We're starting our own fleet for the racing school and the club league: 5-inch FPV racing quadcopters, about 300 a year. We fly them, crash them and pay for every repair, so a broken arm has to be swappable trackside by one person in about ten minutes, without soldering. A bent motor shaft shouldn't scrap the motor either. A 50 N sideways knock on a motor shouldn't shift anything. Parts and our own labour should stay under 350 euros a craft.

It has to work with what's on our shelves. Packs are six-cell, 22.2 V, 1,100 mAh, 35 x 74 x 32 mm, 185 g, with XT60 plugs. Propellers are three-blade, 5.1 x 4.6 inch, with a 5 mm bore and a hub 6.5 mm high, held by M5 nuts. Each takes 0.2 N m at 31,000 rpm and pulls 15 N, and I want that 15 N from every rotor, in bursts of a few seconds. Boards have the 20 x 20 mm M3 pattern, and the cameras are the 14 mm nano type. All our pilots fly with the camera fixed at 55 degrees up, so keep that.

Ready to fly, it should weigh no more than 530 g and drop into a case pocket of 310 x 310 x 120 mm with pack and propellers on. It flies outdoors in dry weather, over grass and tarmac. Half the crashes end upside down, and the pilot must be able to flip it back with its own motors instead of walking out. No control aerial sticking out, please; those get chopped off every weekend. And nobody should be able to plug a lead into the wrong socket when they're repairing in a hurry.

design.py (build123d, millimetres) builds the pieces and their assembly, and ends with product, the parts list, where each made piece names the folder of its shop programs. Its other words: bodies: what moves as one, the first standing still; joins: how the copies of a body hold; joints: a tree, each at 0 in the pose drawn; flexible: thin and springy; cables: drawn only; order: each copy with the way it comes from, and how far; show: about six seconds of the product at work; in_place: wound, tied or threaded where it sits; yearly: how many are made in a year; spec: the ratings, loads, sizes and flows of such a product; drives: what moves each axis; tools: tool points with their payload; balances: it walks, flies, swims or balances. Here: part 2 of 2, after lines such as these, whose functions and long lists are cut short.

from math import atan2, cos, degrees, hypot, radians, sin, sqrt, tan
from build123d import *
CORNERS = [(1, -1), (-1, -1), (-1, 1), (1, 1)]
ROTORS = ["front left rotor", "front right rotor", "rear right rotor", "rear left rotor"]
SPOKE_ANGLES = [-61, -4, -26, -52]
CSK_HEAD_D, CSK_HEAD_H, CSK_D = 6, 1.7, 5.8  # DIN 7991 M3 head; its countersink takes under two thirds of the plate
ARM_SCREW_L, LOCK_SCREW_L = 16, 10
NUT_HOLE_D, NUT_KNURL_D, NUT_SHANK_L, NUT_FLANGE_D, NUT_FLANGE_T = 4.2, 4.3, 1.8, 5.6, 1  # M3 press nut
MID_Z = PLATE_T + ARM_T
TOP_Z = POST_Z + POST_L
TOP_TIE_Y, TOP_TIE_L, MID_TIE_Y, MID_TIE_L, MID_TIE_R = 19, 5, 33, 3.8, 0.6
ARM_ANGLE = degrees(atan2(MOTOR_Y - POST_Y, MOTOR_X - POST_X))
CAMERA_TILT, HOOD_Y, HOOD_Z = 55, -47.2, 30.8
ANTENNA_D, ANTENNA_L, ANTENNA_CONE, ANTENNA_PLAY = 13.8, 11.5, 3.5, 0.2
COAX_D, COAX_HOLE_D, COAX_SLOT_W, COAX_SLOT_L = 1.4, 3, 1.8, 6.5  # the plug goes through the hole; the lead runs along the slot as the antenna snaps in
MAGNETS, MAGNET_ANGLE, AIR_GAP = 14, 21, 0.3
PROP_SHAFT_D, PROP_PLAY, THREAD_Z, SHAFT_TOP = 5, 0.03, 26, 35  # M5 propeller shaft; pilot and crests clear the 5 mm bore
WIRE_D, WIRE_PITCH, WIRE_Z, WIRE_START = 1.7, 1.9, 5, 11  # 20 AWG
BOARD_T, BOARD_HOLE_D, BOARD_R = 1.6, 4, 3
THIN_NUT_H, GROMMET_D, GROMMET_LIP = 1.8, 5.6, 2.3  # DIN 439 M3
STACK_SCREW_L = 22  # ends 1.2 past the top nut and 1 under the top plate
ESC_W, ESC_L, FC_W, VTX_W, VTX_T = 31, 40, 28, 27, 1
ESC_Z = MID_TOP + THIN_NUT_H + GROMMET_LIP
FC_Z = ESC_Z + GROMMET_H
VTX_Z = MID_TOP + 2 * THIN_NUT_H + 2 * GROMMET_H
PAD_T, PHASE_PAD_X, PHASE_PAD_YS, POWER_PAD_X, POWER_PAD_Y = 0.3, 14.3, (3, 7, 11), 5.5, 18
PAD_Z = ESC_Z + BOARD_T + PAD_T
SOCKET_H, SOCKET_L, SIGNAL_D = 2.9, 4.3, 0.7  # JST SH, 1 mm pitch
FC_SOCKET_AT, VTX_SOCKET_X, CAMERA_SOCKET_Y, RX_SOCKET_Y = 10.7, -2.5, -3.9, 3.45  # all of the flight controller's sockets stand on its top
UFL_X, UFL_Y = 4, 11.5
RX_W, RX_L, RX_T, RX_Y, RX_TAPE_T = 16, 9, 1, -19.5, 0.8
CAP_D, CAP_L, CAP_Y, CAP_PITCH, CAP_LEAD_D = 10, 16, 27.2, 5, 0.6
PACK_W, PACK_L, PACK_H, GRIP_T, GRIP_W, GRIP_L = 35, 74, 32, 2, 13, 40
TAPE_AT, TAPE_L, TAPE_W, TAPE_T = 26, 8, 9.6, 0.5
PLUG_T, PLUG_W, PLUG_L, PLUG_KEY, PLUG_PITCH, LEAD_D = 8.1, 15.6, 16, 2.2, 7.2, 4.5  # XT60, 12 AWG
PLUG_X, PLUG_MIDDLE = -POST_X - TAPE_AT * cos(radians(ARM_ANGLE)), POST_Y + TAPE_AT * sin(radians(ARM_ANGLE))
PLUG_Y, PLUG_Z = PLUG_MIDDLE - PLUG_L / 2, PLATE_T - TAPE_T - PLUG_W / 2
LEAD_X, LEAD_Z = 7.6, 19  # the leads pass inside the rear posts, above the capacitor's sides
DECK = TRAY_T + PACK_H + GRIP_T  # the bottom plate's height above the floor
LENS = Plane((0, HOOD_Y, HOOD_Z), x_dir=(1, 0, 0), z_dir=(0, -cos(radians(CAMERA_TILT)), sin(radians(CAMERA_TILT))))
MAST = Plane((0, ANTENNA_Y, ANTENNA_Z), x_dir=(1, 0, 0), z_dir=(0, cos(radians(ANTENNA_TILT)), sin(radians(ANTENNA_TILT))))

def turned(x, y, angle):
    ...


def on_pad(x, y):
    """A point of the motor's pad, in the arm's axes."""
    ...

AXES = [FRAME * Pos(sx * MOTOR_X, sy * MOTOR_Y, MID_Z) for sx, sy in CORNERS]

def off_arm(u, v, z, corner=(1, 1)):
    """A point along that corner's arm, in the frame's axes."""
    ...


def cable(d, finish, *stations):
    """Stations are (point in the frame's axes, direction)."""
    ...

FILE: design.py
def phase_wire(corner, k):
    sx, sy = corner
    v, lying, pad_y = k * WIRE_PITCH, MID_Z + WIRE_D / 2 + 0.05, PHASE_PAD_YS[k + 1]
    diagonal, inward = (-sx, -sy, 0), (-sx * cos(radians(ARM_ANGLE)), -sy * sin(radians(ARM_ANGLE)), 0)
    return cable(WIRE_D, "black rubber",
                 (off_arm(*on_pad(-WIRE_START, v), MID_Z + WIRE_Z, corner), diagonal),
                 (off_arm(*on_pad(-26, v), MID_Z + WIRE_Z, corner), diagonal),
                 (off_arm(TAPE_AT + TAPE_L / 2 + 1, v, lying, corner), inward),
                 (off_arm(TAPE_AT - TAPE_L / 2 - 1, v, lying, corner), inward),
                 ((sx * (20.5 - v), sy * (23 + v / 3), 13), (-0.25 * sx, -sy, 0.35)),
                 ((sx * PHASE_PAD_X, sy * pad_y, PAD_Z + WIRE_D / 2), (-0.7 * sx, -0.7 * sy, 0)))


def power_lead(side, finish, turn):
    """From its pad past the capacitor, with air between them, and round the turn to the plug."""
    return cable(LEAD_D, finish, ((side * LEAD_X, POWER_PAD_Y, PAD_Z + LEAD_D / 2), (0, 1, 0)), ((side * LEAD_X, MID_TIE_Y - 3, LEAD_Z), (0, 1, 0)),
                 ((side * (LEAD_X + 1), CAP_Y + CAP_L + 2, LEAD_Z), (0, 1, -0.05)), turn, ((PLUG_X, PLUG_Y + PLUG_L, PLUG_Z - side * PLUG_PITCH / 2), (0, -1, 0)))


def ribbon(colours, across, *stations):
    """Wires side by side at 1 mm pitch; across gives the way that they lie at each station."""
    return [cable(SIGNAL_D, f"{colour} plastic", *[(Vector(p) + Vector(side).normalized() * (k - (len(colours) - 1) / 2), way) for (p, way), side in zip(stations, across)]) for k, colour in enumerate(colours)]


def copies(piece, first, last=None):
    return [f"{piece}-{k}" for k in range(first, (last or first) + 1)]


def magnets(m, *kinds):
    pairs = MAGNETS // 2
    return [name for kind in kinds or ("Magnet", "Reversed magnet") for name in copies(kind, pairs * (m - 1) + 1, pairs * m)]


def rotor_copies(m):
    return [f"Shaft-{m}", f"Bell-{m}", f"Flux ring-{m}", *magnets(m), f"Balancing putty-{m}", *copies("Bearing inner ring", 2 * m - 1, 2 * m),
            f"Shaft washer-{m}", f"Shaft screw-{m}", PROPELLERS[m - 1], f"Propeller nut-{m}"]


def motor_joins(m):
    return [[f"Stator core-{m}", f"Motor base-{m}", "glue"], [f"Shaft-{m}", f"Bell-{m}", "press"], [f"Balancing putty-{m}", f"Bell-{m}", "glue"],
            [f"Flux ring-{m}", f"Bell-{m}", "press"],  # wet with the magnets' epoxy, which also bonds spigot and comb
            *[[ring, f"Motor base-{m}", "glue"] for ring in copies("Bearing outer ring", 2 * m - 1, 2 * m)],
            *[[magnet, seat, "glue"] for magnet in magnets(m) for seat in (f"Flux ring-{m}", f"Bell-{m}")]]


def put(names, way, travel):
    return {"put": names, "from": list(way), "travel": travel}


def countersunk(length):
    return {"bought": f"DIN 7991 countersunk socket screw M3 x {length}, 10.9", "material": "bolt steel 23MnB4", "finish": "blackened steel",
            "threads": [{"male": True, "d": 3, "pitch": 0.5, "from": [0, 0, -CSK_HEAD_H], "to": [0, 0, -length]}]}


def motor_steps(m):
    return [{"group": f"rotor {m}", "steps": [
                {"put": [f"Bell-{m}"]}, put([f"Shaft-{m}"], BELOW, 25), put([f"Flux ring-{m}"], BELOW, 20),
                put(magnets(m, "Magnet"), BELOW, 15), put(magnets(m, "Reversed magnet"), BELOW, 15),  # into every other notch, then into those between
                {"put": [f"Balancing putty-{m}"], "path": [[*turned(-3, 0, SPOKE_ANGLES[m - 1]), 0], [0, 0, -15]]}]},  # once cured, the rotor is spun on its journal and balanced to G6.3, 0.04 g mm
            {"group": f"motor {m}", "steps": [
                {"put": [f"Motor base-{m}"]},
                put([f"Bearing outer ring-{2 * m - 1}", f"Bearing inner ring-{2 * m - 1}"], BELOW, 10),
                put([f"Bearing outer ring-{2 * m}", f"Bearing inner ring-{2 * m}"], ABOVE, 10),
                put([f"Stator core-{m}", f"Stator winding-{m}"], ABOVE, 15),
                put([f"@rotor {m}"], ABOVE, 20), put([f"Shaft washer-{m}"], BELOW, 8), put([f"Shaft screw-{m}"], BELOW, 10)]},
            put([f"@motor {m}"], ABOVE, 15), put(copies("Motor screw", 3 * m - 2, 3 * m), BELOW, 12)]


ABOVE, BELOW, X = (0, 0, 1), (0, 0, -1), (1, 0, 0)
MOTORS = (1, 2, 3, 4)
PROPELLERS = ["Propeller CCW-1", "Propeller CW-1", "Propeller CCW-2", "Propeller CW-2"]
ESC_MOUTH, FC_MOUTH, VTX_MOUTH = (z + SOCKET_H / 2 for z in (ESC_Z + BOARD_T, FC_Z + BOARD_T, VTX_Z + VTX_T))
CARBON = {"material": "phenolic laminate", "finish": "#8c8d90 plastic"}
PRINT = {"material": "PA12", "finish": "#4f94e0 plastic"}
ANODISED = {"material": "aluminium 7075-T6", "finish": "#1e1e20 anodised"}
STATOR = "wound brushless outrunner stator 2207, 12 teeth, 1900 rpm/V, 25.2 V 40 A"
MAGNET = {"material": "neodymium", "finish": "nickel", "grams": 0.39}
PROPELLER = {"material": "PC", "finish": "clear"}
XT60 = "XT60 plug and socket, 60 A, 180 A peak"

product = {
    "name": "5-inch FPV racing quadcopter",
    "yearly": 300,
    "pieces": {
        "Bottom plate": {"folder": "bottom_plate", "material": "FR4", "finish": "black plastic"},
        "Middle plate": {"folder": "middle_plate", **CARBON},
        "Top plate": {"folder": "top_plate", **CARBON},
        "Arm": {"folder": "arm", **CARBON},
        "Arm lock": {"folder": "arm_lock", **CARBON},
        "Post": {"folder": "post", "material": "aluminium 6061-T6", "finish": "#66676a anodised"},
        "Camera pod": {"folder": "camera_pod", **PRINT},
        "Fin": {"folder": "fin", **PRINT},
        "Antenna holder": {"folder": "antenna_holder", **PRINT},
        "Skid tray": {"folder": "skid_tray", **PRINT},
        "Motor base": {"folder": "motor_base", **ANODISED},
        "Bell": {"folder": "bell", **ANODISED},
        "Flux ring": {"folder": "flux_ring", "material": "mild steel S235", "finish": "blackened steel"},
        "Shaft": {"folder": "shaft", "material": "stainless steel 420", "finish": "stainless steel"},
        "Flight controller": {"folder": "flight_controller", "material": "FR4", "finish": "black plastic"},
        "Stator core": {"bought": STATOR, "material": "electrical steel M270-35A", "finish": "steel", "grams": 8.5},
        "Stator winding": {"bought": STATOR, "material": "copper", "finish": "#e2561c copper", "grams": 5},
        "Magnet": {"bought": "arc magnet N52H 7 x 4.5 x 1.7, north pole inside", **MAGNET},
        "Reversed magnet": {"bought": "arc magnet N52H 7 x 4.5 x 1.7, south pole inside", **MAGNET},
        "Balancing putty": {"bought": "two-part epoxy balancing putty", "material": "resin", "finish": "dark grey plastic"},
        "Bearing outer ring": {"bought": "BEARING 684"},
        "Bearing inner ring": {"bought": "BEARING 684"},  # a sliding fit on the shaft, held in its outer ring by the balls
        "Shaft washer": {"bought": "ISO 7092 small washer 2.5", "material": "brass C260", "finish": "brass"},
        "Shaft screw": {"bought": "ISO7380 M2.5x4"},
        "Motor screw": {"bought": "ISO7380 M3x8"},
        "Propeller CW": {"bought": "three-blade racing propeller 5.1 x 4.6, 5 mm bore, clockwise", **PROPELLER},
        "Propeller CCW": {"bought": "three-blade racing propeller 5.1 x 4.6, 5 mm bore, anticlockwise", **PROPELLER},
        "Propeller nut": {"bought": "low flanged nylon-insert propeller nut M5, 8 across flats, 6.5 high", **ANODISED, "grams": 0.7,
                          "threads": [{"male": False, "d": PROP_SHAFT_D - PROP_PLAY, "pitch": 0.8, "from": [0, 0, 0], "to": [0, 0, 5]}]},  # M5, given at the crests of the shaft's 6g thread
        "Press nut": {"bought": "knurled press nut M3", "material": "stainless steel 304", "finish": "blackened steel",
                      "threads": [{"male": False, "d": 3, "pitch": 0.5, "from": [0, 0, -NUT_SHANK_L], "to": [0, 0, NUT_FLANGE_T]}]},
        "Arm screw": countersunk(ARM_SCREW_L),
        "Lock screw": countersunk(LOCK_SCREW_L),
        "Top screw": {"bought": "ISO7380 M3x8", "finish": "zinc steel"},
        "Fin screw": {"bought": "ISO7380 M3x10", "finish": "zinc steel"},
        "Stack screw": {"bought": f"socket cap stack screw M3 x {STACK_SCREW_L}, threaded to the head", **ANODISED,
                        "threads": [{"male": True, "d": 3, "pitch": 0.5, "from": [0, 0, 0], "to": [0, 0, -STACK_SCREW_L]}]},
        "Stack nut": {"bought": "DIN 439 thin nut M3", "material": "cold-heading steel C10C", "finish": "zinc steel",
                      "threads": [{"male": False, "d": 3, "pitch": 0.5, "from": [0, 0, 0], "to": [0, 0, THIN_NUT_H]}]},
        "Grommet": {"bought": "M3 stack grommet for a 4 mm hole", "material": "silicone", "finish": "dark grey rubber"},
        "Speed controller": {"bought": "4-in-1 brushless speed controller 20 x 20, 3-6S 25.2 V, 4 x 45 A", "material": "FR4", "finish": "black plastic", "grams": 12},
        "Video transmitter": {"bought": "5.8 GHz video transmitter 20 x 20, 5 V 3 W", "material": "FR4", "finish": "dark grey plastic", "grams": 4.5},
        "Receiver": {"bought": "2.4 GHz radio receiver with ceramic antenna, 5 V 0.5 W, on foam tape", "material": "FR4", "finish": "black plastic", "grams": 1},
        "Camera": {"bought": "nano FPV camera 14 mm, 5 V 0.6 W", "material": "ABS", "finish": "#14203c plastic", "grams": 4.5},
        "Antenna": {"bought": "5.8 GHz circular antenna with U.FL lead", "material": "PC", "finish": "grey plastic", "grams": 1.8},
        "Capacitor": {"bought": "low-ESR capacitor 470 uF 35 V, 10 x 16", "material": "aluminium 1050-H14", "finish": "black plastic", "grams": 2},
        "Cable tie": {"bought": "cable tie 2.5 mm", "material": "PA6", "finish": "black plastic", "flexible": True},
        "Plug tie": {"bought": "cable tie 2.5 mm, 100 long", "material": "PA6", "finish": "black plastic", "flexible": True},
        "Wire tape": {"bought": "cloth harness tape 8 mm", "material": "fabric", "finish": "grey fabric"},
        "Grip pad": {"bought": "self-adhesive battery grip pad 2 mm", "material": "rubber", "finish": "black rubber"},
        "Battery": {"bought": "LiPo racing pack 6S 22.2 V 1100 mAh 150C", "material": "PVC", "finish": "dark grey plastic", "grams": 185},
        "Battery strap": {"bought": "hook-and-loop battery strap 12 x 200", "material": "fabric", "finish": "black fabric", "grams": 4},
        "Power plug": {"bought": XT60, "material": "PA6", "finish": "yellow plastic", "grams": 3.5},
        "Battery socket": {"bought": XT60, "material": "PA6", "finish": "yellow plastic", "grams": 3.5},
    },
    "bodies": {"frame": [], **{name: rotor_copies(m) for m, name in zip(MOTORS, ROTORS)}},
    "joins": [
        *[[nut, "Middle plate-1", "press"] for nut in copies("Press nut", 1, 6)],
        *[join for m in MOTORS for join in motor_joins(m)],
        *[[f"Wire tape-{m}", f"Arm-{m}", "glue"] for m in MOTORS],  # self-adhesive, as are the grip pad and the receiver's tape
        *[[mount, post, "press"] for mount, first in (("Camera pod-1", 1), ("Antenna holder-1", 3)) for post in copies("Post", first, first + 1)],
        ["Camera-1", "Camera pod-1", "snap"], ["Antenna-1", "Antenna holder-1", "snap"],
        ["Receiver-1", "Top plate-1", "glue"], ["Capacitor-1", "Speed controller-1", "solder"],
        ["Cable tie-1", "Capacitor-1", "tie"],  # to the middle plate
        *[["Plug tie-1", held, "tie"] for held in ("Power plug-1", "Wire tape-3")],  # the arm takes a pull on the plug, and the leads lie slack
        ["Grip pad-1", "Bottom plate-1", "glue"],
        *[["Battery strap-1", held, "tie"] for held in ("Bottom plate-1", "Battery-1", "Skid tray-1")],  # drawn through its buckle and closed by hook and loop
    ],
    # The front left and rear right rotors turn anticlockwise from above, the others clockwise: two hands of propeller, so that the torques cancel.
    "joints": [{"name": name, "type": "hinge", "on": "frame", "moves": name, "at": list(axis.position), "axis": [0, 0, -sx * sy]} for name, axis, (sx, sy) in zip(ROTORS, AXES, CORNERS)],
    "drives": [{"joint": name, "by": [f"Stator core-{m}", magnets(m)[0]], "rated": 0.1, "peak": 0.2, "speed": 31000 * 6} for m, name in zip(MOTORS, ROTORS)],
    "tools": [{"on": "Camera-1", "at": [0, HOOD_Y, HOOD_Z + DECK], "payload_kg": 0}],
    "balances": True,
    # Battery rail, 22.2 V, 160 A in bursts of seconds: pack > XT60 (the isolator) > two 12 AWG leads > speed controller and capacitor.
    # Plus, red, runs from the XT60's upper contact, at its square end, to the speed controller's right-hand pad, which also takes the capacitor's plus lead.
    # As on every racing craft that rail has no fuse: the speed controller limits its current by a shunt and cuts back at 3 V a cell. The pack is charged off the craft.
    # Each motor: one 45 A channel of the speed controller, three 20 AWG phase wires; back-EMF commutation and active braking, no encoder.
    # Eight-way harness: battery, ground, current, telemetry and four throttle lines between speed and flight controller.
    # 5 V rail, 1 A, from the flight controller's converter behind a 1 A fuse, on the pack alone: camera (3 wires), video transmitter (5 wires: supply, ground, video, its return, control).
    # 4.5 V rail, 0.26 A, through one diode from the 5 V rail and another from USB, so that neither feeds the other: receiver (4 wires), buzzer pads, 3.3 V regulator.
    # 3.3 V rail, 0.16 A: processor, gyro and the on-screen display in the video line. Stop: the radio's disarm switch or its failsafe, through the receiver.
    "cables": [
        *[phase_wire(corner, k) for corner in CORNERS for k in (-1, 0, 1)],
        power_lead(1, "black rubber", ((-12, 64, 4), (-0.8, 0, -0.6))),
        power_lead(-1, "red rubber", ((-21, 63, 9), (-0.74, 0, -0.67))),
        *[cable(LEAD_D, finish, ((-PACK_W / 2, -32, -GRIP_T - PACK_H / 2 - side * PLUG_PITCH / 2), (-0.5, 1, 0)), ((PLUG_X, PLUG_Y - PLUG_L / 2, PLUG_Z - side * PLUG_PITCH / 2), (0, 1, 0)))
          for side, finish in ((1, "black rubber"), (-1, "red rubber"))],
        *ribbon(["red", "black", *["white"] * 6], [X] * 4, ((0, -ESC_L / 2, ESC_MOUTH), (0, -1, 0)), ((0, -ESC_L / 2 - 3.1, (ESC_MOUTH + FC_MOUTH) / 2), (0, 0, 1)),
                ((0, -ESC_L / 2, FC_MOUTH), (0, 1, 0)), ((0, -FC_W / 2, FC_MOUTH), (0, 1, 0))),
        *ribbon(["red", "black", "yellow", "black", "white"], [X] * 3, ((VTX_SOCKET_X, FC_W / 2, FC_MOUTH), (0, 1, 0)), ((VTX_SOCKET_X, FC_W / 2 + 2.2, (FC_MOUTH + VTX_MOUTH) / 2), (0, 0, 1)),
                ((VTX_SOCKET_X, VTX_W / 2, VTX_MOUTH), (0, -1, 0))),
        *ribbon(["yellow", "black", "red"], [X, (1, 0.4, 0), (1, 1, 0), X, (0, -1, 0)], ((0, -29.6, 15.3), (0, 1, 0)), ((-6, -24, 18), (-0.5, 1, 0.5)), ((-14, -17, FC_MOUTH), (-1, 1, 0)),
                ((-19, -9, FC_MOUTH), (0, 1, 0)), ((-FC_W / 2, CAMERA_SOCKET_Y, FC_MOUTH), (1, 0, 0))),
        *ribbon(["red", "black", "white", "green"], [(0, 1, 0), X, (0, -1, 0)], ((-RX_W / 2, RX_Y, TOP_Z - RX_TAPE_T - RX_T - SOCKET_H / 2), (-1, 0, 0)),
                ((-24, -7, 24), (0, 1, -0.2)), ((-FC_W / 2, RX_SOCKET_Y, FC_MOUTH), (1, 0, 0))),
        cable(COAX_D, "black plastic", (MAST.from_local_coords((0, 0, -ANTENNA_CONE)), -MAST.z_dir), (MAST.from_local_coords((0, 0, -8)), -MAST.z_dir),
              ((2, 22, 23.5), (0.3, -1, 0.3)), ((UFL_X, UFL_Y + 1.2, VTX_Z + VTX_T + 1.4), (0, -1, 0))),
    ],
    # Every screw and stack nut takes medium threadlocker. The lock screws stay a turn slack until all four arms are slid in and screwed.
    # The middle stack nuts are set where they touch the grommets, and locked there by the top nuts. The wires are soldered when the speed controller is on, and plugged before the top plate.
    "order": [
        {"put": ["Bottom plate-1"]},
        put(copies("Arm lock", 1, 2), ABOVE, 12),
        {"group": "deck", "steps": [{"put": ["Middle plate-1"]}, put(copies("Press nut", 1, 6), ABOVE, 6), put(copies("Stack screw", 1, 4), BELOW, 28), put(copies("Stack nut", 1, 4), ABOVE, 24)]},
        put(["@deck"], ABOVE, 12),
        put(copies("Lock screw", 1, 2), BELOW, 14),
        *[step for m, (sx, _) in zip(MOTORS, CORNERS) for step in (put([f"Arm-{m}"], (sx, 0, 0), 22), put([f"Arm screw-{m}"], BELOW, 20))],
        put(copies("Post", 1, 4), ABOVE, 12),
        *[step for m in MOTORS for step in motor_steps(m)],
        {"put": copies("Wire tape", 1, 4), "in_place": "wound"},
        {"group": "speed controller", "steps": [{"put": ["Speed controller-1"]}, put(copies("Grommet", 1, 4), ABOVE, 8)]},
        put(["@speed controller"], ABOVE, 24),
        put(["Capacitor-1"], ABOVE, 24), {"put": ["Cable tie-1"], "in_place": "tied"},
        put(["Power plug-1"], BELOW, 10), {"put": ["Plug tie-1"], "in_place": "tied"},
        {"group": "flight controller", "steps": [{"put": ["Flight controller-1"]}, put(copies("Grommet", 5, 8), ABOVE, 8)]},
        put(["@flight controller"], ABOVE, 18), put(copies("Stack nut", 5, 8), ABOVE, 12),
        put(["Video transmitter-1"], ABOVE, 12), put(copies("Stack nut", 9, 12), ABOVE, 10),
        {"group": "pod", "steps": [{"put": ["Camera pod-1"]}, put(["Camera-1"], -LENS.z_dir, 24)]},
        put(["@pod"], ABOVE, 25),
        {"group": "holder", "steps": [{"put": ["Antenna holder-1"]}, put(["Antenna-1"], (-1, 0, 0), 24)]},  # its lead is threaded through first
        put(["@holder"], ABOVE, 14),
        {"group": "lid", "steps": [{"put": ["Top plate-1"]}, put(["Receiver-1"], BELOW, 8)]},
        put(["@lid"], ABOVE, 25), put(["Fin-1"], ABOVE, 10), put([*copies("Fin screw", 1, 2), *copies("Top screw", 1, 2)], ABOVE, 14),
        put(["Grip pad-1"], BELOW, 10), put(["Battery-1"], BELOW, 15), put(["Skid tray-1"], BELOW, 36),
        {"put": ["Battery strap-1"], "in_place": "threaded"},
        put(PROPELLERS, ABOVE, 18), put(copies("Propeller nut", 1, 4), ABOVE, 12),
        put(["Battery socket-1"], (0, -1, 0), 10),
    ],
    "show": [*[{"move": {name: 360}, "seconds": 0.5} for name in ROTORS],
             {"move": {name: 1440 for name in ROTORS}, "seconds": 2, "steady": True},
             {"move": {name: 2880 + 720 * (m % 2) for m, name in zip(MOTORS, ROTORS)}, "seconds": 2, "steady": True}],
    "spec": {"grams": 493, "volts": 22.2,
             "mates": [["Middle plate-1", "holes 20"], ["Shaft-1", "M5"]],
             "loads": [{"on": f"Motor base-{m}", "newtons": 15, "way": [0, 0, 1]} for m in MOTORS]},  # full thrust
}
